Panel builders need to join up to four wires of one circuit in a control cabinet, without screws and without returning to retighten them. They fit hundreds of these points in a row. The product is a push-in feed-through terminal block for a standard top-hat rail, with two wires entering from above at each end.

Solid or ferruled wire goes in by hand. A small screwdriver opens the clamp for stranded wire and for release. A single block must come out of a full row without its neighbours being moved. The blocks take the buyer's existing plug-in jumpers and carry markers. The cabinet is indoors, at up to 40 °C, and wiring is done dead. One million blocks a year are planned.

| Need | Target or limit |
|---|---|
| Rail | IEC 60715 TH35; screwdriver release at 40 N at most |
| Pitch in the row | 5.2 ±0.1 mm |
| Length, height | 80 mm, 40 mm at most |
| Mass | 15 g at most |
| Wire | 0.5 to 2.5 mm²; 10 mm ferrules to DIN 46228-4, collar to 4.7 mm |
| Push-in force | 20 N at most |
| Clamp release | 40 N at most, blade 0.4 × 2.5 mm |
| Pull on a wire | 50 N |
| Current | 24 A; 300 A for 1 s |
| Voltage drop | 3.2 mV at most at 2.4 A |
| Temperature rise | 45 K at most |
| Insulation | 800 V, 8 kV impulse; 8 mm of air to the rail; V-0 |
| Touch protection | IP20 in the row |
| Jumper | two rows of pins 4.5 mm apart, holes 1.8 × 1.4 mm, shanks 2 mm square, tips 4 mm below the conductor |
| Factory cost | 0.40 euro at most |

---

## What 5.2 mm leaves

The pitch rules the layout. A 4.7 mm ferrule collar leaves 0.5 mm for all walls beside it, so two side walls would get 0.25 mm each.

The copper must carry 300 A for one second. At 2.5 mm² that is 120 A/mm², and the copper warms by 120² × 1.75e-5 / 0.00345 = 73 K at its cold resistance, and more from a warm start. I therefore keep at least 2.5 mm² everywhere.

The clamp must open past a crimped ferrule of about 2.1 mm, shut by itself, and hold against 50 N. I allot 35 N of that pull to the spring and 15 N to friction on the copper.

## The main choices

| Question | Chosen | Rejected, and why |
|---|---|---|
| Closing the side | One moulding, open on one face; the next block's back covers it | Two shells: 0.25 mm walls at the collars, and a second moulding to pay for |
| Reaching the outer clamps | Arms folded under the middle strip | Flat strip with all walls bent up from it: a 3.1 mm inner wall leaves 4.3 − 3.1 = 1.2 mm beside it, so the copper would have to be 2.1 mm thick |
| Taking the spring force | A steel sleeve round spring and copper | The plastic pocket: it creeps, and contact force falls |
| Holding the rail | Hook and latch moulded with the housing | A steel foot: one more piece against the cost limit |

An end plate covers the last block in a row. Its three pegs enter 2.0 mm holes in the open face. The backs have no pegs, so one block can leave the row alone.

## One piece of copper, four contact walls

The bar is 1.0 mm copper, to be tinned; the model still has it bare. The ends of its middle strip turn up as the inner contact walls. Two arms fold under its front edge, pass beneath the inner clamps, step up 1.1 mm and turn up as the outer walls. The step brings all four walls level, so one cage and one spring serve every clamp.

The current meets these sections:

- walls and arms: 3.1 mm²
- beside the jumper windows: (4.3 − 1.4) × 1.0 = 2.9 mm²
- folds: 2.6 mm²
- behind the fold reliefs: 2.5 mm²

The longest path is about 79 mm at a mean of 3.2 mm², or 1.75e-5 × 79 / 3.2 = 0.43 mΩ. That is 1.0 mV at 2.4 A. It leaves 2.2 mV for two wire contacts, about 0.45 mΩ each.

## A clamp that carries its own force

Each cage is a sleeve of 0.3 mm stainless steel. The wire presses the contact wall against the cage's rear plate, and the spring's back presses on its inboard face. The force stays in metal.

The spring is 0.3 mm hard stainless strip. I estimate 7 N on a 2.5 mm² wire, still to be tested. At the crown this gives 7 × 8 / (4.3 × 0.3² / 6) = 870 MPa, against a yield of about 1350 MPa. A full opening goes further and passes yield the first time. Each clamp is therefore opened once at assembly, which uses up part of the preload. Later openings of the same size are elastic.

The tip swings about 2.5 mm before two tabs on the cage stop the leg. Further blade force then goes into the cage. A housing rib 0.15 mm inboard of each cage takes the side push.

## Leading in wires, blades and jumpers

The wire funnels are 5.1 mm wide at the collar and narrow to 3.0 mm. In a row they leave 4.8 mm across the thickness. The tool channels narrow from about 4.1 × 3.0 mm to 1.0 × 2.8 mm, and a slanted wall leans the blade toward the spring's knee.

Two jumper shafts stand 4.5 mm apart over windows in the bar. Pockets below the bar give the tips 4.2 mm.

## Gripping the rail

The recess is 35.2 mm wide, with 1.2 mm slots for the 1 mm lips. The hook reaches 1.6 mm and the latch nose 1.2 mm. The latch hangs on three legs. Two are about 0.8 mm thick and 11 mm long, and bend to 3 × 0.8 × 1.2 / 11² = 2.4 % strain. The third, beside the nose, is 1.3 mm thick. As a plain cantilever of 8.5 mm it reaches 1.5 × 1.3 × 1.2 / 8.5² = 3.2 %, and up to 6.5 % where the foot stops it turning.

## Making a million

| Piece | Count | Material | Process | What the process asks |
|---|---|---|---|---|
| Housing | 1 | PA6 V0 | Injection moulding | Opens across the thickness, one slide from the top; 0.5° draft, cored lumps |
| Current bar | 1 | Copper ETP, to be tinned | Stamping | One thickness, 0.8 mm bend radius, reliefs beside the folds |
| Cage | 4 | Stainless steel 304 | Stamping | 0.3 mm bend radius, open seam |
| Clamp spring | 4 | Stainless spring steel 301 | Stamping | Bend radii from 1.2 mm, sharp tip |

Tooling spreads over a million blocks, and over four million cages and springs. Coring serves both mass and cost: left solid, the housing outline would take about 12 g of resin on top of 6 g of metal.

The folds are stamped open and then coined shut to a 0.1 mm gap. Left open at 1.6 mm, they would put the arms 1.5 mm nearer the rail.

Resin and strip are bought in. Rail, jumpers, markers, end plates and end brackets are supplied separately.

## Order of assembly

1. Lay the bar in a nest and drop an open cage over each contact wall.
2. Close the cages, stake the wall lugs in their windows and coin the folds shut.
3. Push in each spring until its shoulders seat and its eye takes the cage's barb.
4. Push the metal set sideways into the housing until the arms drop behind two 0.25 mm catches.
5. Open every clamp once with a blade, then test continuity.

## Check against the brief

| Target | Verdict |
|---|---|
| Rail fit | Met on a 35.0 mm rail: 35.2 mm recess, 1.2 mm slots; a 35.3 mm rail, still in tolerance, is 0.1 mm too wide, so the recess must grow or the latch be shown to give |
| Rail release, 40 N | To be tested |
| Pitch | Met as drawn: 5.2 mm; ±0.1 mm to be measured on mouldings |
| Length, height | Met: 72.2 of 80 mm, 35.4 of 40 mm |
| Mass | Met: about 11 of 15 g |
| Wire range | Room met if the blade leans: opens about 2.5 mm, 4.8 mm for 4.7 mm collars; tolerances to be worked out, grip to be tested |
| Push-in 20 N, clamp release 40 N | To be tested |
| Pull of 50 N | Not met yet: the barb yields; to be tested once it is stronger |
| 24 A, 45 K rise | To be tested; in a 40 °C cabinet the resin must bear 85 °C |
| 300 A for 1 s | Copper met: 2.5 mm² at the narrowest; contacts to be tested |
| Voltage drop | To be tested, also after heat cycles; copper takes 1.0 of 3.2 mV |
| Air to the rail | Met, limit 8 mm: 10.0 mm from the arms, about 8.2 mm straight from a jumper's tips, more round their pocket's floor |
| 800 V, 8 kV impulse | To be tested; creepage to be worked out |
| V-0 | Not shown: the grade must be rated V-0 at about 0.35 mm |
| IP20 | Met once the open face is covered: 5.1 mm funnels, 12 mm test finger |
| Jumper | Met: 1.8 × 1.4 mm windows 4.5 mm apart, at least 2.1 mm square clear beside the rib between the shafts, 4.2 mm below the bar |
| One block out of a row; markers | Met: no pegs on the back; three marker grooves |
| Cost of 0.40 euro | Not costed, quotes needed; served by ten pieces of four kinds, a moulded latch and a jointless bar |

Weak spots still open, all but the last to be settled before release:

- **Barb.** At 35 N it sees 35 × 0.4 / 0.018 = 780 MPa and yields. The spring then rises about 0.2 mm to the housing roof, which can creep. The barb must be wider or thicker.
- **Preload.** Little is left after the first opening. After a full proof pull an empty clamp may stay slightly open. The spring's free angle must be reworked.
- **Blade angle.** Held upright, a blade opens the clamp only about 1.8 mm by my estimate. It has to lean, and the channel must be reshaped to force that.
- **Ferrules.** A 10 mm ferrule passes the spring edge by about 1 mm. If tolerances use that up, the collar's seat must drop. An 8 mm one is too short to rely on.
- **Thin wall.** The back wall is 0.7 mm, but about 0.35 mm behind the funnels. A filling study is due.
- **Latch.** The thick leg is strained most, and dry resin is the worst case. It must become thinner or longer.
- **Sliding.** The block can slide along the rail until end brackets are fitted.

design.py (build123d, millimetres) builds the pieces and their assembly, and ends with product, the parts list, where each made piece names the folder of its shop programs. Its other words: bodies: what moves as one, the first standing still; joins: how the copies of a body hold; flexible: thin and springy; stops: copies that meet at the end of a range; order: each copy with the way it comes from, and how far; show: about six seconds of the product at work; stands: false if it is held, hung or bolted down; mounted: what a wall, door or bench holds; set: formed after fitting; limbs: a latch, tab or flap that bends as part of its piece; yearly: how many are made in a year; spec: the ratings, loads, sizes and flows of such a product; tools: tool points with their payload.

FILE: design.py
"""Four-wire push-in feed-through terminal block, 2.5 mm2, 800 V, 24 A, for 35 mm top-hat rail."""
from math import cos, radians, sin, tan

from build123d import *


# x runs along the block from the rail's middle, y into it from the open face, z up from the sole.
# A clamp's sizes are those of the inner right one. In an outline a third number is the corner's radius.
END, HEIGHT, WIDTH = 36.1, 35.4, 5.2
CLAMP_PITCH = 11.5
METAL_Y, METAL_W, STRIP_W = 2.3, 4.3, 3.1  # middle plane of the metal; its full width; its width inside a cage

BAR_T, BAR_R, BAR_Z, FOLD_GAP = 1.0, 0.8, 16.6, 0.1
BAR_TOP, ARM_Z = BAR_Z + BAR_T, BAR_Z - FOLD_GAP - BAR_T
FOLD_X, FOLD_L, FOLD_ROOT = 9.5, 2.6, -0.7
FOLD_SPREAD = 0.3  # a side: a fold is stamped narrower and open, and coined shut when the lugs are staked
FOLD_RELIEF = [(8.4, -METAL_W / 2), (9.3, FOLD_ROOT), (12.3, FOLD_ROOT), (13.2, -METAL_W / 2)]
BACK_EDGE = [(14, 0), (14, STRIP_W / 2), (12.4, 1.8), (12.4, METAL_W / 2)]  # keeps 2.5 mm2 of copper behind the relief
WALL_X, WALL_TOP = 20.0, 26.2  # the contact face
LEAD_Z, LEAD_ANGLE = 25.0, 15  # the wall's lead-in is bent, not coined
LUG_Z, LUG, STAMPED_LUG = (19.0, 21.4), (METAL_W, 1.2), (4.5, 1.0)  # across both edges, and high
STAKE_D, STAKE_DEPTH = 0.7, 0.25
JUMPER_X = (-7.3, -2.8)
WINDOW_X, WINDOW = (*JUMPER_X, 2.4, 6.3), (1.8, 1.4, BAR_T / 2)
RISE_X = 14.5  # a stamped arm climbs from here to its step, so that all four walls stand level before the folds are shut
STEP_X, STEP_ANGLE = 21.5, 35

# Cage
CAGE_T, CAGE_R = 0.3, 0.3
CAGE_SEAM = 0.7  # stays open behind the contact wall
CAGE_SPLAY = 4  # degrees: each plate stands so far open until it is closed over the lugs
CAGE_X, CAGE_Z, CAGE_TOP = 11.7, BAR_Z, 25.0
CAGE_L = WALL_X + BAR_T + CAGE_T - CAGE_X
STOP_X, STOP_GAP = 15.25, 1.3  # the step's edges turn in as two tabs, which stop the leg where the blade bears on it
CAGE_STEP_X, CAGE_STEP_Z = STOP_X + CAGE_R, 23.5  # the flat plate ends here, and a tab's bend rounds the edge
NOTCH_W, NOTCH_Z, NOTCH_LEAD = 0.75, 21.8, 0.8
HEEL_L, HEEL_H = 1.4, 1.3  # the corner that is cut away over the bar
LUG_WINDOW = (CAGE_T + BAR_T + 0.1, LUG[1])
TONGUE_W = 2.3  # the inboard face stands on the bar with it, against the blade's push
BARB_Z, BARB_L, BARB_W, BARB_ANGLE = 20.5, 1.2, 1.2, 20  # lanced from the inboard face, it keeps the spring down

# Clamp spring. A blade opens each clamp to its stop once at assembly: this presets the bow by a part of the preload, and like openings
# after it are elastic
SPRING_T, KINK_R, BOW_R = 0.3, 1.2, 1.7
SPRING_X = CAGE_X + CAGE_T + SPRING_T / 2
TAIL_L, EYE_Z, EYE = 3.4, 19.95, (1.5, 1.4, SPRING_T / 2)  # the eye takes the cage's barb
BACK_L, NECK_L, CROWN_L, LEG_L = 1.6, 0.9, 0.4, 4.2
LEG_W, TAPER_L = 3.5, 2.2  # the leg narrows gradually from the crown, where a step would raise the stress
KINK_ANGLE, BOW_ANGLE, LEG_ANGLE = 40, 100, 37
SHIN_L, SHIN_ANGLE, TIP_ANGLE = 2.0, 62, 42  # the tip turns back toward the wall, so that its edge bites
CROWN_X, CROWN_Z = 0.4, 6.2  # from the shoulders to the point that the leg swings about
PRELOAD, OPENING = 9, 20  # degrees: from free to the wall, and from the wall to the stop

# Housing
DRAFT = 0.5
DEEP = WIDTH - 0.7
WEB_Y, WEB_T = 2.3, 0.9  # the foot's web is cored from behind as well
RIB_Y, PANEL_Y, LEG_Y, MARK_Y = 0.8, 0.4, 0.2, 0.1
RAIL_X, RAIL_Z, LIP_Z = 17.6, 5.5, 4.3
HOOK_REACH, NOSE_REACH = 1.6, 1.2
BELLY_Z, SLOT_Z, DECK_Z = 12.6, 18.8, 29.4
RIM_X, INNER_X = 35.3, 33.9
SEAT_PLAY, LEAD_IN = 0.03, 0.2
FLOOR_Z, LEDGE_Z, ROOF_Z = ARM_Z - SEAT_PLAY, BAR_Z - SEAT_PLAY, BAR_TOP + 0.2  # floor and ledge carry the arms under the clamps

# Rail foot: fixed hook on the right; on the left a latch with a ramp, and a toe for the screwdriver
SOLE_T, TOE_Z, KNEE_Z, ARCH_Z = 1.5, 3.8, 5.9, 12.2
OUTER_LEG_X, INNER_LEG_X, LEG_T = -32.7, -20.7, 0.8
HOOK = [(RAIL_X, RAIL_Z), (RAIL_X, LIP_Z, 0.2), (RAIL_X - HOOK_REACH, LIP_Z, 0.3), (16.4, 2, 5), (17.4, 0, 1.5), (20.3, 0, 2), (END, 8.8, 1.5)]
LATCH = [(-END, BELLY_Z, 1), (OUTER_LEG_X, BELLY_Z, 0.6), (OUTER_LEG_X, SOLE_T, 0.7), (-34.8, SOLE_T, 0.6), (-34.5, TOE_Z, 0.6),
         (-END, TOE_Z, 0.7), (-END, 0, 1), (-18, 0, 1.5), (NOSE_REACH - RAIL_X, 3, 1), (NOSE_REACH - RAIL_X, LIP_Z, 0.2),
         (-RAIL_X, LIP_Z, 0.2), (-RAIL_X, KNEE_Z, 3), (-16.4, ARCH_Z, 0.5), (-14.4, ARCH_Z, 0.6), (-16, RAIL_Z, 0.6)]
LATCH_WINDOW = [(OUTER_LEG_X + LEG_T, SOLE_T, 0.4), (INNER_LEG_X, SOLE_T, 0.7), (INNER_LEG_X, KNEE_Z, 10), (-19.8, BELLY_Z, 1),
                (-24.2, BELLY_Z), (-24.7, ARCH_Z), (-29.7, ARCH_Z), (-30.2, BELLY_Z), (OUTER_LEG_X + LEG_T, BELLY_Z, 0.5)]
LATCH_SLOT = [(INNER_LEG_X + LEG_T, SOLE_T, 0.9), (-18.3, SOLE_T, 0.9), (-17.7, 2.9, 0.5), (-19, 3.6, 0.6), (-18.9, KNEE_Z, 8),
              (-17.7, ARCH_Z, 0.6), (-19.1, ARCH_Z, 0.6), (INNER_LEG_X + LEG_T, KNEE_Z, 9)]
LATCH_ROOT_Z, LATCH_CENTRE_Z, LATCH_SWING = 11.9, -130, 0.7
LEG_RELIEF = (OUTER_LEG_X - LEG_T, SOLE_T + LEG_T, OUTER_LEG_X + 2 * LEG_T, LATCH_ROOT_Z)

# Top and ends: three marker grooves and the bay for the jumpers' heads
SHOULDER_Z, END_GROOVE_Z, EAR_X, EAR_Z, MARKER_Z = 27.7, 27.3, 34.7, 33.9, 32.1
END_GROOVE = [(END, SHOULDER_Z, 0.4), (35.2, SHOULDER_Z, 0.2), (35.1, END_GROOVE_Z), (34.5, END_GROOVE_Z), (33.3, EAR_Z, 0.4),
              (EAR_X, EAR_Z, 0.3), (EAR_X, 34.8, 0.4), (21, HEIGHT, 300)]
TOP_GROOVE = [(9.9, HEIGHT, 0.3), (9, 34), (8.3, 34.1, 0.3), (7.6, 33.2, 0.2), (8, 32.9), (8, MARKER_Z),
              (1.9, MARKER_Z), (1.9, 32.9), (2.3, 33.2, 0.2), (1.5, 34.2, 0.3), (1, EAR_Z)]
HOOKED_POST = [(0.1, EAR_Z), (0.1, 34.6), (0.6, 34.9, 0.2), (0, HEIGHT, 0.3), (-0.8, 33.7)]
JUMPER_BAY = [(-0.9, DECK_Z), (-8.8, DECK_Z), (-8.9, 33.7), (-9.7, HEIGHT, 0.3)]

# Room for the metal
POCKET_X, POCKET_END, THROAT_Z, WALL_ROOF_Z, BOW_ROOF_Z = 11.1, 21.6, 25.15, 26.5, 28.6
BLOCK_X, BLOCK_END, BLOCK_Z = -9.6, -0.7, 11.6  # carries the bar under the jumper shafts
CLAMP_POCKET = [(POCKET_X, CAGE_Z), (POCKET_END, CAGE_Z), (POCKET_END, WALL_ROOF_Z), (19.5, WALL_ROOF_Z), (19.5, THROAT_Z), (18.2, THROAT_Z),
                (16, 26.9), (15.7, BOW_ROOF_Z), (10.3, BOW_ROOF_Z, 2.2), (10.3, 25.6, 1.5), (POCKET_X, 24.2)]
POST = [(13.3, 24, 0.15), (13.3, 27.3, 0.7), (11.7, 27.3, 0.8), (11.7, 26, 1), (12.9, 24, 0.2)]  # stands clear in the spring's bow
POST_Y = 1.0
BAR_SLOT = [(9.3, FLOOR_Z), (23, FLOOR_Z), (24, LEDGE_Z), (34.2, LEDGE_Z), (34.2, 18), (POCKET_X, 18), (POCKET_X, ROOF_Z), (9.3, ROOF_Z)]
DIVIDER, DIVIDER_GAP = (21, 17, 23.5, 25.8), (21, THROAT_Z, 23.5, WALL_ROOF_Z)
THRUST_RIB, THRUST_RIB_H = (POCKET_X - 0.3, 19, CAGE_X - 0.15, 23), 2.5  # takes the screwdriver's side push off a cage
CATCH_X, CATCH_L = 19, 3.0  # the arms spring over these ramps and drop behind them, while the middle rib keeps the bar down
CATCH = [(0, -LEAD_IN), (0, 0), (0.4, 0.25), (0.55, 0.25), (0.7, 0)]  # y, and height over the floor; low enough to strip from the mould
MIDDLE_RIB_X, MIDDLE_RIB_T = -0.6, 1.0

# Coring between the ribs
END_POCKET = [(INNER_X, 17.6), (RIM_X, 17.6), (RIM_X, WALL_ROOF_Z), (INNER_X, WALL_ROOF_Z)]
END_WEDGE = [(34.6, WALL_ROOF_Z), (INNER_X, END_GROOVE_Z), (33.3, 30.5), (32.7, 30.5), (32.7, 27.2), (INNER_X, 27.1, 0.7), (INNER_X, 26)]
END_RIB_Z, END_RIB_T = (20, 23.7), 0.8
MIDDLE_POCKET = [(-10.7, BAR_Z), (BLOCK_END, BAR_Z), (BLOCK_END, 15.1), (10.7, 15.1), (10.7, ROOF_Z), (9.4, ROOF_Z), (9.4, 24.3), (7, 24.3),
                 (7, SLOT_Z), (3.3, SLOT_Z), (3.3, 20), (6, 20), (6, 27), (7, 27), (7, 25.4), (9.4, 25.4), (9.4, 29.5), (3, 29.5), (3, 27, 1.5),
                 (0.4, 27), (0.4, 20), (1.3, 20), (1.3, SLOT_Z), (-10.7, SLOT_Z)]
SHELF_WEB, SHELF_WEB_Y = (1, 18.9, 3.6, 19.9), 3.0
SEAT_SLIT = [(-5.5, 17), (-5.8, 12.3, 0.4), (-4.5, 12.3, 0.4), (-4.8, 17)]
SHAFT_SLIT = (-5.5, 21, -4.7, 27.5)
UNDER_FLOOR, UNDER_LEDGE, UNDER_RIB = 14.8, 15.4, 16.8
FOOT_POCKET = [(-RIM_X, UNDER_RIB), (-RIM_X, 13.5), (-30, 13.5), (-29.4, 13), (-25, 13), (-24.4, 13.5), (-20.6, 13.5), (-20, 13.2),
               (-12.9, 13.2, 1), (-14.7, 6.6), (18.6, 6.6, 1.2), (18.6, 3.4, 1.1), (17.1, 3.4), (17.9, 0.8, 1), (20.1, 0.8), (23.8, 2.9),
               (23.8, UNDER_LEDGE), (23.3, UNDER_FLOOR), (11.2, UNDER_FLOOR), (11.2, 14.4), (BLOCK_END, 14.4), (BLOCK_END, BLOCK_Z),
               (BLOCK_X, BLOCK_Z), (BLOCK_X, UNDER_FLOOR), (-23.3, UNDER_FLOOR), (-24.1, UNDER_LEDGE), (-INNER_X, UNDER_LEDGE), (-INNER_X, UNDER_RIB)]
HEEL_POCKET = [(24.8, 3.5), (RIM_X, 9.3), (RIM_X, UNDER_RIB), (INNER_X, UNDER_RIB), (INNER_X, UNDER_LEDGE), (24.8, UNDER_LEDGE)]
PANEL_Z, PANEL_TOP = 29.2, 34.5
PANEL_X = [(-27.7, -21), (-16.2, -9.8), (10.7, 16.2), (21, 27.7)]
CORING_X, CORING_CHAMFER = 21.8, 0.6
CORING = [(CORING_X, PANEL_Z), (23.9, PANEL_Z), (22.7, PANEL_TOP), (CORING_X, PANEL_TOP)]
SHALLOW_CORING = [(-9.8, PANEL_Z), (-9.8, PANEL_TOP), (-11, PANEL_TOP), (-12.3, PANEL_Z)]
BOW_GROOVE, BOW_GROOVE_W = [(-11.4, 29.1), (-9.9, 27.8), (-9.5, 26.2)], 0.4

# Holes for an end plate's pegs, and ejectors. The back is flat, so that a block comes out of its row alone
PEGS = [(-27.1, 14.3), (1.4, 28.6), (31.5, 14.3)]
PEG_HOLE, PEG_HOLE_DEPTH, PEG_BOSS, PEG_LEAD = 2.0, 3.0, 3.3, 0.15
EJECTOR_D, SMALL_EJECTOR_D = 1.5, 0.9
EJECTOR_PADS = [(-35.1, 13.6), (-3.6, 6.4), (7, 6.4), (19.6, 0.9), (25, 11.5), (35.2, 10.9)]
EJECTOR_MARKS = [(-7.7, 14.1), (-2.5, 14.1), (-5.1, 28.5), (0.6, 32.9), (9.6, 32.9)]
PANEL_MARKS = [(-24.6, 33.3), (-13.1, 33.3), (24.6, 33.3)]
SMALL_MARKS = [(-35.3, 3), (-17.2, 12.3), (-17, 3.7), (-35.1, 13.6), (-35.4, 26.9), (35.4, 26.9), (-33.8, 34.3), (33.8, 34.3)]

# Openings from above
ENTRY_X, ENTRY_Y = 18.7, 2.25
CORE_TOP = HEIGHT + 0.6
FUNNEL = [(2.62, CORE_TOP), (2.55, 28.9), (1.55, 27.2), (1.5, 25)]  # radius and height; 4.8 clear in a row, for ferrule DIN 46228-4, 2.5 x 10
SILL = [(-1, 0), (0, 0), (0.6, -0.9), (0.65, -2), (-1, -2)]  # y, and height over the collar's seat
TOOL_Y = 2.5
# Height, inboard and outboard wall, width. The slant leads blade DIN 5264, 0.4 x 2.5 out to the knee, and its taper wedges in the throat
TOOL_CHANNEL = [(CORE_TOP, 11.3, 15.7, 3.0), (28, 14.6, 15.62, 2.8)]
SHAFT, SHAFT_RIB, SHAFT_Z = (3.6, 3.6), (2.0, 2.8), SLOT_Z - 0.5
PROBE_X, PROBE_D = -6.8, 3.2  # hollows the rib between the shafts
PIN_POCKET, PIN_POCKET_Z = (2.4, 2.2), 12.4  # room for the jumper's tips
KEYWAY_X, KEYWAY, KEYWAY_Z = -9.6, (2.0, 1.0), 29.8


class Outline(BaseSketchObject):
    """A polygon whose corners are rounded where they have a radius."""

    def __init__(self, corners, mode=Mode.ADD):
        face = Face(Wire.make_polygon([c[:2] for c in corners]))
        for x, y, radius in (c for c in corners if len(c) == 3):
            face = face.fillet_2d(radius, [face.vertices().sort_by_distance((x, y, 0))[0]])
        super().__init__(face if face.normal_at().Z > 0 else -face, mode=mode)


def box(x0, z0, x1, z1):
    return [(x0, z0), (x1, z0), (x1, z1), (x0, z1)]


def left(corners):
    return [(-x, *rest) for x, *rest in reversed(corners)]


def strip(line, thickness, width):
    """Strip bent along a middle line that is drawn in the side view."""
    with BuildPart() as bent:
        with BuildSketch(Plane.XZ):
            trace(line, line_width=thickness)
        extrude(amount=width / 2, both=True)
    return bent.part


def drafted(depth, mode=Mode.ADD):
    """Extrudes the last sketch by depth along y, and narrows it on the way by the mould's draft."""
    plane = Plane.XZ if depth < 0 else Plane.ZX
    solids = []
    for prism in extrude(amount=abs(depth), dir=plane.z_dir, mode=Mode.PRIVATE).solids():
        root, *sides, _ = prism.faces().sort_by(Axis((0, 0, 0), plane.z_dir))
        solids.append(prism.draft(sides, Plane(root.center(), z_dir=plane.z_dir), DRAFT))
    add(solids, mode=mode)


def top_openings():
    """Wire funnels, tool channels and jumper shafts: all that the mould's slide forms."""
    with BuildPart() as cores:
        for shift in (0, CLAMP_PITCH):
            centre = (ENTRY_X + shift, ENTRY_Y, 0)
            with BuildSketch(Plane(centre, (1, 0, 0), (0, -1, 0))):
                Outline([(0, CORE_TOP), *FUNNEL, (0, FUNNEL[-1][1])])
            revolve(axis=Axis(centre, (0, 0, 1)))
            for z, x0, x1, width in TOOL_CHANNEL:
                with BuildSketch(Plane((shift, TOOL_Y, z))):
                    Outline(box(x0, -width / 2, x1, width / 2))
            loft()
        # A level sill ends each funnel's side opening
        with BuildSketch(Plane.YZ), Locations((0, FUNNEL[1][1])):
            Outline(SILL)
        extrude(amount=END, mode=Mode.SUBTRACT)
        mirror(about=Plane.YZ)
        top = Plane.XY.offset(CORE_TOP)
        with BuildSketch(top):
            with Locations([(x, METAL_Y) for x in JUMPER_X]):
                Rectangle(*SHAFT)
            with Locations((PROBE_X, METAL_Y)):
                Circle(PROBE_D / 2)
            with Locations((sum(JUMPER_X) / 2, 0)):
                Rectangle(*SHAFT_RIB, mode=Mode.SUBTRACT)
        extrude(amount=SHAFT_Z - CORE_TOP, taper=DRAFT)
        with BuildSketch(top), Locations([(x, METAL_Y) for x in JUMPER_X]):
            Rectangle(*PIN_POCKET)
        extrude(amount=PIN_POCKET_Z - CORE_TOP, taper=DRAFT)
        with BuildSketch(top), Locations((KEYWAY_X, METAL_Y)):
            Rectangle(*KEYWAY)
        extrude(amount=KEYWAY_Z - CORE_TOP, taper=DRAFT)
    return cores.part


def foot_pockets():
    """The pockets on both sides of the foot's web, round the bosses and ejector pads."""
    with BuildSketch() as pockets:
        Outline(FOOT_POCKET)
        Outline(HEEL_POCKET)
        with Locations(PEGS):
            Circle(PEG_BOSS / 2, mode=Mode.SUBTRACT)
        with Locations(EJECTOR_PADS):
            Circle(EJECTOR_D / 2, mode=Mode.SUBTRACT)
    return pockets.sketch


def back_pockets():
    with BuildPart() as pockets:
        with BuildSketch(Plane.XZ.offset(-WIDTH)):
            add(foot_pockets())
            Outline(box(-END, 0, END, FLOOR_Z), mode=Mode.INTERSECT)
            Outline(left(SHALLOW_CORING))
        drafted(WEB_Y + WEB_T - WIDTH)
        with BuildSketch(Plane.XZ.offset(-WIDTH)):
            Outline(box(*LEG_RELIEF))
        drafted(-LEG_Y)
    return pockets.part


def make_housing():
    with BuildPart() as housing:
        # Body with rail foot and marker grooves
        with BuildSketch(Plane.XZ.offset(-WIDTH)):
            Outline(HOOK + END_GROOVE + TOP_GROOVE + HOOKED_POST + JUMPER_BAY + left(END_GROOVE) + LATCH)
        drafted(-WIDTH)
        # Openings that leave the latch on three legs
        with BuildSketch(Plane.XZ):
            Outline(LATCH_WINDOW)
            Outline(LATCH_SLOT)
        drafted(WIDTH, Mode.SUBTRACT)
        # Room for the metal, and coring down to the back wall
        with BuildSketch(Plane.XZ):
            with Locations((0, 0), (CLAMP_PITCH, 0)):
                Outline(CLAMP_POCKET)
            for corners in (BAR_SLOT, box(*DIVIDER_GAP), END_POCKET, CORING):
                Outline(corners)
            for z in END_RIB_Z:
                Outline(box(INNER_X, z - END_RIB_T / 2, RIM_X, z + END_RIB_T / 2), mode=Mode.SUBTRACT)
            mirror(about=Plane.YZ)
            Outline(MIDDLE_POCKET)
            Outline(box(MIDDLE_RIB_X - MIDDLE_RIB_T / 2, BAR_TOP, MIDDLE_RIB_X + MIDDLE_RIB_T / 2, SLOT_Z), mode=Mode.SUBTRACT)
            Outline(SEAT_SLIT)
        drafted(DEEP, Mode.SUBTRACT)
        chamfer(housing.edges().sort_by_distance((MIDDLE_RIB_X, 0, BAR_TOP))[0], LEAD_IN)
        # Lead-in along the edges that the metal slides in on
        with BuildSketch(Plane.XZ), Locations((0, -LEAD_IN)):
            for corners in (BAR_SLOT, left(BAR_SLOT), box(BLOCK_X, BAR_Z, BLOCK_END, BAR_TOP)):
                Outline(corners)
        extrude(amount=LEAD_IN / cos(radians(45)), dir=(0, 1, 1), mode=Mode.SUBTRACT)
        # Spring posts, thrust ribs and the shelf's web stand on the back wall
        with BuildSketch(Plane.XZ.offset(-DEEP)):
            with Locations((0, 0), (CLAMP_PITCH, 0)):
                Outline(POST)
            mirror(about=Plane.YZ)
        drafted(POST_Y - DEEP)
        with BuildSketch(Plane.XZ.offset(-DEEP)):
            with Locations((0, 0), (CLAMP_PITCH, 0)):
                Outline(box(*THRUST_RIB))
            mirror(about=Plane.YZ)
        drafted(-THRUST_RIB_H)
        with BuildSketch(Plane.XZ.offset(-DEEP)):
            Outline(box(*SHELF_WEB))
        drafted(SHELF_WEB_Y - DEEP)
        # Catches in front of the arms
        with BuildSketch(Plane.YZ.offset(-CATCH_X), Plane.YZ.offset(CATCH_X)), Locations((0, FLOOR_Z)):
            Outline(CATCH)
        extrude(amount=CATCH_L / 2, both=True)
        # Web of the foot
        with BuildSketch(Plane.XZ):
            add(foot_pockets())
        drafted(WEB_Y, Mode.SUBTRACT)
        add(back_pockets(), mode=Mode.SUBTRACT)
        # Ribs that stand back from the face, and shallow coring
        with BuildSketch(Plane.XZ):
            for corners in (box(*DIVIDER), END_POCKET, END_WEDGE):
                Outline(corners)
                Outline(left(corners))
            Outline(SHALLOW_CORING)
            Outline(box(*SHAFT_SLIT))
        drafted(RIB_Y, Mode.SUBTRACT)
        # Sunk panels over the tool channels
        with BuildSketch(Plane.XZ):
            for x0, x1 in PANEL_X:
                Outline(box(x0, PANEL_Z, x1, PANEL_TOP))
        drafted(PANEL_Y, Mode.SUBTRACT)
        chamfer([housing.edges().sort_by_distance((x, PANEL_Y, (PANEL_Z + PANEL_TOP) / 2))[0] for x in (-CORING_X, CORING_X)], CORING_CHAMFER)
        # Groove round the left inner bow
        with BuildSketch(Plane.XZ):
            SlotArc(Edge.make_three_point_arc(*BOW_GROOVE), BOW_GROOVE_W)
        extrude(amount=PANEL_Y, dir=(0, 1, 0), mode=Mode.SUBTRACT)
        # The latch's outer leg runs clear of the next block
        with BuildSketch(Plane.XZ):
            Outline(box(*LEG_RELIEF))
        extrude(amount=-LEG_Y, mode=Mode.SUBTRACT)
        # Ejector marks
        for y, places, d in ((0, EJECTOR_MARKS, EJECTOR_D), (0, SMALL_MARKS, SMALL_EJECTOR_D), (PANEL_Y, PANEL_MARKS, EJECTOR_D)):
            with BuildSketch(Plane.XZ.offset(-y)), Locations(places):
                Circle(d / 2)
            extrude(amount=-MARK_Y, mode=Mode.SUBTRACT)
        # Peg holes
        with BuildSketch(Plane.XZ), Locations(PEGS):
            Circle(PEG_HOLE / 2)
        drafted(PEG_HOLE_DEPTH, Mode.SUBTRACT)
        with BuildSketch(Plane.XZ), Locations(PEGS):
            Circle(PEG_HOLE / 2 + PEG_LEAD)
        extrude(amount=-2 * PEG_LEAD, taper=45, mode=Mode.SUBTRACT)
        add(top_openings(), mode=Mode.SUBTRACT)
    return housing.part


def wall_corners(shift):
    """Middle line of a contact wall from its foot to its lead-in."""
    x = WALL_X + BAR_T / 2 + shift
    lean = (WALL_TOP - LEAD_Z) * tan(radians(LEAD_ANGLE))
    return [(x, BAR_T / 2), (x, LEAD_Z - BAR_Z), (x + lean, WALL_TOP - BAR_Z)]


def bar_line():
    """From the bar's middle to an inner clamp."""
    with BuildLine() as middle:
        FilletPolyline((0, BAR_T / 2), *wall_corners(0), radius=BAR_R + BAR_T / 2)
    return middle.wire()


def arm_line(stamped=False):
    """From a fold, under the inner clamp, to an outer clamp. As stamped it begins lower, at the open fold."""
    z, low, run = -FOLD_GAP - BAR_T / 2, -2 * BAR_R - BAR_T / 2, (BAR_Z - ARM_Z) / tan(radians(STEP_ANGLE))
    start = [(FOLD_X, low), (RISE_X, low)] if stamped else [(FOLD_X, z)]
    with BuildLine() as middle:
        FilletPolyline(*start, (STEP_X, z), (STEP_X + run, BAR_T / 2), *wall_corners(CLAMP_PITCH), radius=BAR_R + BAR_T / 2)
    return middle.wire()


def bar_layer(line, shift, lug):
    """Half of the bar's upper layer, or an arm, with the lugs of its contact wall."""
    start = line @ 0
    with BuildPart() as layer:
        add(strip(line, BAR_T, STRIP_W))
        with BuildSketch(Plane.XY.offset(start.Y)):
            Outline([(start.X, 0), *BACK_EDGE, (start.X, METAL_W / 2)])
        extrude(amount=BAR_T / 2, both=True)
        with BuildSketch(Plane.XY.offset(start.Y)):
            Outline(FOLD_RELIEF)
        extrude(amount=BAR_T / 2, both=True, mode=Mode.SUBTRACT)
        with BuildSketch(Plane.YZ.offset(WALL_X + shift)), Locations([(0, z - BAR_Z) for z in LUG_Z]):
            Rectangle(*lug)
        extrude(amount=BAR_T)
    return layer.part


def make_current_bar(stamped=False):
    """One piece of copper for all four clamps, as set or as stamped. Origin: the middle of its underside."""
    lug, gap, spread = (STAMPED_LUG, 2 * BAR_R, FOLD_SPREAD) if stamped else (LUG, FOLD_GAP, 0)
    fold_y = FOLD_ROOT if stamped else BAR_T + (gap - METAL_W) / 2
    upper, arm = bar_layer(bar_line(), 0, lug), bar_layer(arm_line(stamped), CLAMP_PITCH, lug)
    with BuildPart() as bar:
        # The fold at the front edge, and the two layers that it joins
        with BuildSketch(Plane.YZ.offset(FOLD_X + spread)):
            with BuildLine():
                top = Line((0, BAR_T / 2), (fold_y, BAR_T / 2))
                turn = JernArc(top @ 1, top % 1, (BAR_T + gap) / 2, 180)
                PolarLine(turn @ 1, -fold_y, 0)
            trace(line_width=BAR_T)
        extrude(amount=FOLD_L - 2 * spread, dir=(1, 0, 0))
        add([upper, arm])
        # Full width beside the jumper windows
        with BuildSketch():
            Outline([(0, -METAL_W / 2), *FOLD_RELIEF[:2], (0, FOLD_ROOT)])
        extrude(amount=BAR_T)
        if not stamped:
            # The staking punch spreads each lug in its window
            for side in (-1, 1):
                with Locations([(WALL_X + BAR_T / 2 + shift, side * (METAL_W - STAKE_DEPTH) / 2, z - BAR_Z) for shift in (0, CLAMP_PITCH) for z in LUG_Z]):
                    Cone(STAKE_D / 2, STAKE_D / 2 - STAKE_DEPTH, STAKE_DEPTH, rotation=(90 * side, 0, 0), mode=Mode.SUBTRACT)
        mirror(about=Plane.YZ)
        with BuildSketch(), Locations([(x, 0) for x in WINDOW_X]):
            RectangleRounded(*WINDOW)
        extrude(amount=BAR_T, mode=Mode.SUBTRACT)
    return bar.part


def barb_line():
    root = Vector(CAGE_T / 2, BARB_Z - CAGE_Z)
    with BuildLine() as middle:
        FilletPolyline(root + (0, CAGE_T), root, root + Vector(0, -BARB_L).rotate(Axis.Z, BARB_ANGLE), radius=CAGE_R + CAGE_T / 2)
    return middle.wire()


def make_cage():
    """A sleeve that takes the spring's force round contact wall and spring. Origin: the foot of its inboard face."""
    high, step, corner = CAGE_TOP - CAGE_Z, CAGE_STEP_Z - CAGE_Z, CAGE_R + CAGE_T
    with BuildPart() as cage:
        with BuildSketch():
            RectangleRounded(CAGE_L, METAL_W, corner, align=(Align.MIN, Align.CENTER))
            offset(amount=-CAGE_T, mode=Mode.SUBTRACT)
            with Locations((CAGE_L, 0)):
                Rectangle(CAGE_L, CAGE_SEAM, mode=Mode.SUBTRACT)
        extrude(amount=high)
        # Step under the spring's bow, and the way in for the bar
        with BuildSketch(Plane.XZ):
            Outline(box(0, step, CAGE_STEP_X - CAGE_X, high))
            Outline([(0, 0), (HEEL_L, 0), (corner, HEEL_H), (0, HEEL_H)])
        extrude(amount=METAL_W, both=True, mode=Mode.SUBTRACT)
        # Through the corners: notches for the spring's shoulders, windows for the wall's lugs
        with BuildSketch(Plane.XZ.offset(STRIP_W / 2), Plane.XZ.offset(-METAL_W / 2)):
            Outline([(0, NOTCH_Z - CAGE_Z), (NOTCH_W, NOTCH_Z - CAGE_Z), (NOTCH_W, step - NOTCH_LEAD), (NOTCH_W + NOTCH_LEAD / 2, step), (0, step)])
            with Locations([(CAGE_L, z - CAGE_Z) for z in LUG_Z]):
                RectangleRounded(2 * LUG_WINDOW[0], LUG_WINDOW[1], CAGE_T / 2)
        extrude(amount=corner, mode=Mode.SUBTRACT)
        # Stop tabs behind the spring's leg
        with BuildSketch(Plane((STOP_X - CAGE_T - CAGE_X, 0, step))):
            RectangleRounded(CAGE_L, METAL_W, corner, align=(Align.MIN, Align.CENTER))
            offset(amount=-CAGE_T, mode=Mode.SUBTRACT)
            Rectangle(2 * corner, METAL_W, mode=Mode.INTERSECT)
            Rectangle(2 * corner, STOP_GAP, mode=Mode.SUBTRACT)
        extrude(amount=high - step)
        # Tongue down to the bar
        with Locations((0, 0, BAR_T)):
            Box(CAGE_T, TONGUE_W, HEEL_H - BAR_T, align=(Align.MIN, Align.CENTER, Align.MIN))
        # The barb points down into the spring's eye
        with Locations((0, 0, BARB_Z - CAGE_Z - BARB_L / 2)):
            Box(2 * CAGE_T, BARB_W, BARB_L, mode=Mode.SUBTRACT)
        add(strip(barb_line(), CAGE_T, BARB_W))
    return cage.part


def spring_line():
    """Tail, back with bow, and moving leg, whose tip rests with its edge on the contact wall."""
    kink_r, bow_r, slope = KINK_R + SPRING_T / 2, BOW_R + SPRING_T / 2, radians(TIP_ANGLE)
    with BuildLine():
        tail = Line((0, -TAIL_L), (0, 0))
        back = Line(tail @ 1, (0, BACK_L))
        kink = JernArc(back @ 1, back % 1, kink_r, KINK_ANGLE)
        neck = PolarLine(kink @ 1, NECK_L, direction=kink % 1)
        bow = JernArc(neck @ 1, neck % 1, bow_r, -BOW_ANGLE)
        crown = PolarLine(bow @ 1, CROWN_L, direction=bow % 1)
        fall = JernArc(crown @ 1, crown % 1, bow_r, BOW_ANGLE - KINK_ANGLE - LEG_ANGLE - 90)
        taper = PolarLine(fall @ 1, TAPER_L, -LEG_ANGLE)
        leg = PolarLine(taper @ 1, LEG_L - TAPER_L, -LEG_ANGLE)
        knee = JernArc(leg @ 1, leg % 1, kink_r, LEG_ANGLE - SHIN_ANGLE)
        shin = PolarLine(knee @ 1, SHIN_L, -SHIN_ANGLE)
        ankle = JernArc(shin @ 1, shin % 1, kink_r, SHIN_ANGLE - TIP_ANGLE)
        reach = WALL_X - SPRING_X - (ankle @ 1).X - SPRING_T / 2 * sin(slope)
        tip = PolarLine(ankle @ 1, reach / cos(slope), -TIP_ANGLE)
    return [tail], [back, kink, neck, bow, crown], [fall, taper], [leg, knee, shin, ankle, tip]


def make_clamp_spring():
    """Origin: between the shoulders, which stand in the cage's notches."""
    tail, back, taper, leg = spring_line()
    with BuildPart() as spring:
        add(strip(tail, SPRING_T, STRIP_W))
        add(strip(back + taper + leg, SPRING_T, METAL_W))
        # The leg narrows to run between the cage's plates
        with BuildSketch():
            Outline([(CROWN_X, METAL_W / 2), ((leg[0] @ 0).X, LEG_W / 2), (CAGE_L, LEG_W / 2), (CAGE_L, METAL_W), (CROWN_X, METAL_W)])
            mirror(about=Plane.XZ)
        extrude(amount=2 * CROWN_Z, both=True, mode=Mode.SUBTRACT)
        with BuildSketch(Plane.YZ), Locations((0, EYE_Z - NOTCH_Z)):
            RectangleRounded(*EYE)
        extrude(amount=SPRING_T, both=True, mode=Mode.SUBTRACT)
    return spring.part


def at(side, x, z):
    """Place on the metal's middle plane; the left half is the right one turned round."""
    return Location((side * x, METAL_Y, z), (0, 0, 90 - 90 * side))


CLAMPS = [(-1, CLAMP_PITCH), (-1, 0), (1, 0), (1, CLAMP_PITCH)]

if __name__ == "__main__":
    cage, spring = make_cage(), make_clamp_spring()
    assembly = Compound(children=[
        Location() * make_housing(),  # Housing-1
        at(1, 0, BAR_Z) * make_current_bar(),  # Current bar-1
        *[at(side, CAGE_X + shift, CAGE_Z) * cage for side, shift in CLAMPS],  # Cage
        *[at(side, SPRING_X + shift, NOTCH_Z) * spring for side, shift in CLAMPS],  # Clamp spring
    ])

product = {
    "name": "Four-wire push-in terminal block for 35 mm rail",
    "yearly": 1000000,
    "pieces": {
        "Housing": {"folder": "housing", "material": "PA6 V0", "finish": "#4a4f56 plastic"},
        "Current bar": {"folder": "current_bar", "material": "copper ETP", "finish": "copper", "set": True},
        "Cage": {"folder": "cage", "material": "stainless steel 304", "finish": "stainless steel", "set": True},
        "Clamp spring": {"folder": "clamp_spring", "material": "stainless spring steel 301", "finish": "stainless steel", "flexible": True},
    },
    "bodies": {"block": ["Housing-1"]},
    "joins": [
        *[["Current bar-1", f"Cage-{n}", "stake"] for n in (1, 2, 3, 4)],  # the lugs are spread tight in the closed cage's windows
        *[[f"Clamp spring-{n}", f"Cage-{n}", "snap"] for n in (1, 2, 3, 4)],
        ["Current bar-1", "Housing-1", "snap"],
    ],
    "limbs": [
        *[{"name": f"clamp {n}", "of": f"Clamp spring-{n}", "box": [[CROWN_X, -METAL_W, -TAIL_L], [CAGE_L, METAL_W, CROWN_Z + 1]],
           "at": [side * (SPRING_X + shift + CROWN_X), METAL_Y, NOTCH_Z + CROWN_Z], "axis": [0, side, 0], "range": [0, OPENING]}
          for n, (side, shift) in enumerate(CLAMPS, 1)],
        {"name": "latch", "of": "Housing-1", "box": [[-END - 1, -1, -1], [NOSE_REACH - RAIL_X + 0.1, WIDTH + 1, LATCH_ROOT_Z]],
         "at": [-RAIL_X, 0, LATCH_CENTRE_Z], "axis": [0, -1, 0], "range": [0, LATCH_SWING]},
    ],
    "stops": [{"joint": f"clamp {n}", "at": angle, "between": [f"clamp {n}", stop]}
              for n in (1, 2, 3, 4) for angle, stop in ((0, "Current bar-1"), (OPENING, f"Cage-{n}"))],
    "order": [
        {"group": "metal", "steps": [
            {"put": ["Current bar-1"]},
            {"put": [f"Cage-{n}" for n in (1, 2, 3, 4)], "from": [0, 0, 1], "travel": 15},
            {"put": [f"Clamp spring-{n}" for n in (1, 2, 3, 4)], "from": [0, 0, 1], "travel": 15}]},
        {"put": ["Housing-1"]},
        {"put": ["@metal"], "from": [0, -1, 0], "travel": 12},
    ],
    "show": [
        *[{"move": {"latch": angle}, "seconds": seconds} for angle, seconds in ((LATCH_SWING, 1), (0, 0.4))],
        *[{"move": {f"clamp {n}": angle for n in pair}, "seconds": seconds} for pair in ((1, 4), (2, 3)) for angle, seconds in ((OPENING, 1.5), (0, 0.8))],
    ],
    "stands": False,
    "mounted": ["Housing-1"],
    "spec": {
        "size": [2 * END, WIDTH, HEIGHT], "grams": 11, "mates": [["Housing-1", "DIN foot"]],
        "swap": {"pull": [0, 0, 1], "grip": "Housing-1", "release": "latch", "live": False, "tools": True},  # it is rocked off the hook first
        "volts": 800, "amps": 24, "hz": 50, "ka": 0.3, "bil_kv": 8, "watts_lost": 0.6, "cooling": "AN",
        "ip": 20,  # once the next block or an end plate covers the open face
        # The pull on a wire, and the share of it that the spring passes to the cage's barb
        "loads": [{"on": "Current bar-1", "newtons": 50, "way": [0, 0, 1], "at": [WALL_X, METAL_Y, LUG_Z[0]]},
                  {"on": "Cage-4", "newtons": 35, "way": [0, 0, 1], "at": [SPRING_X + CLAMP_PITCH, METAL_Y, BARB_Z - BARB_L]}],
    },
}
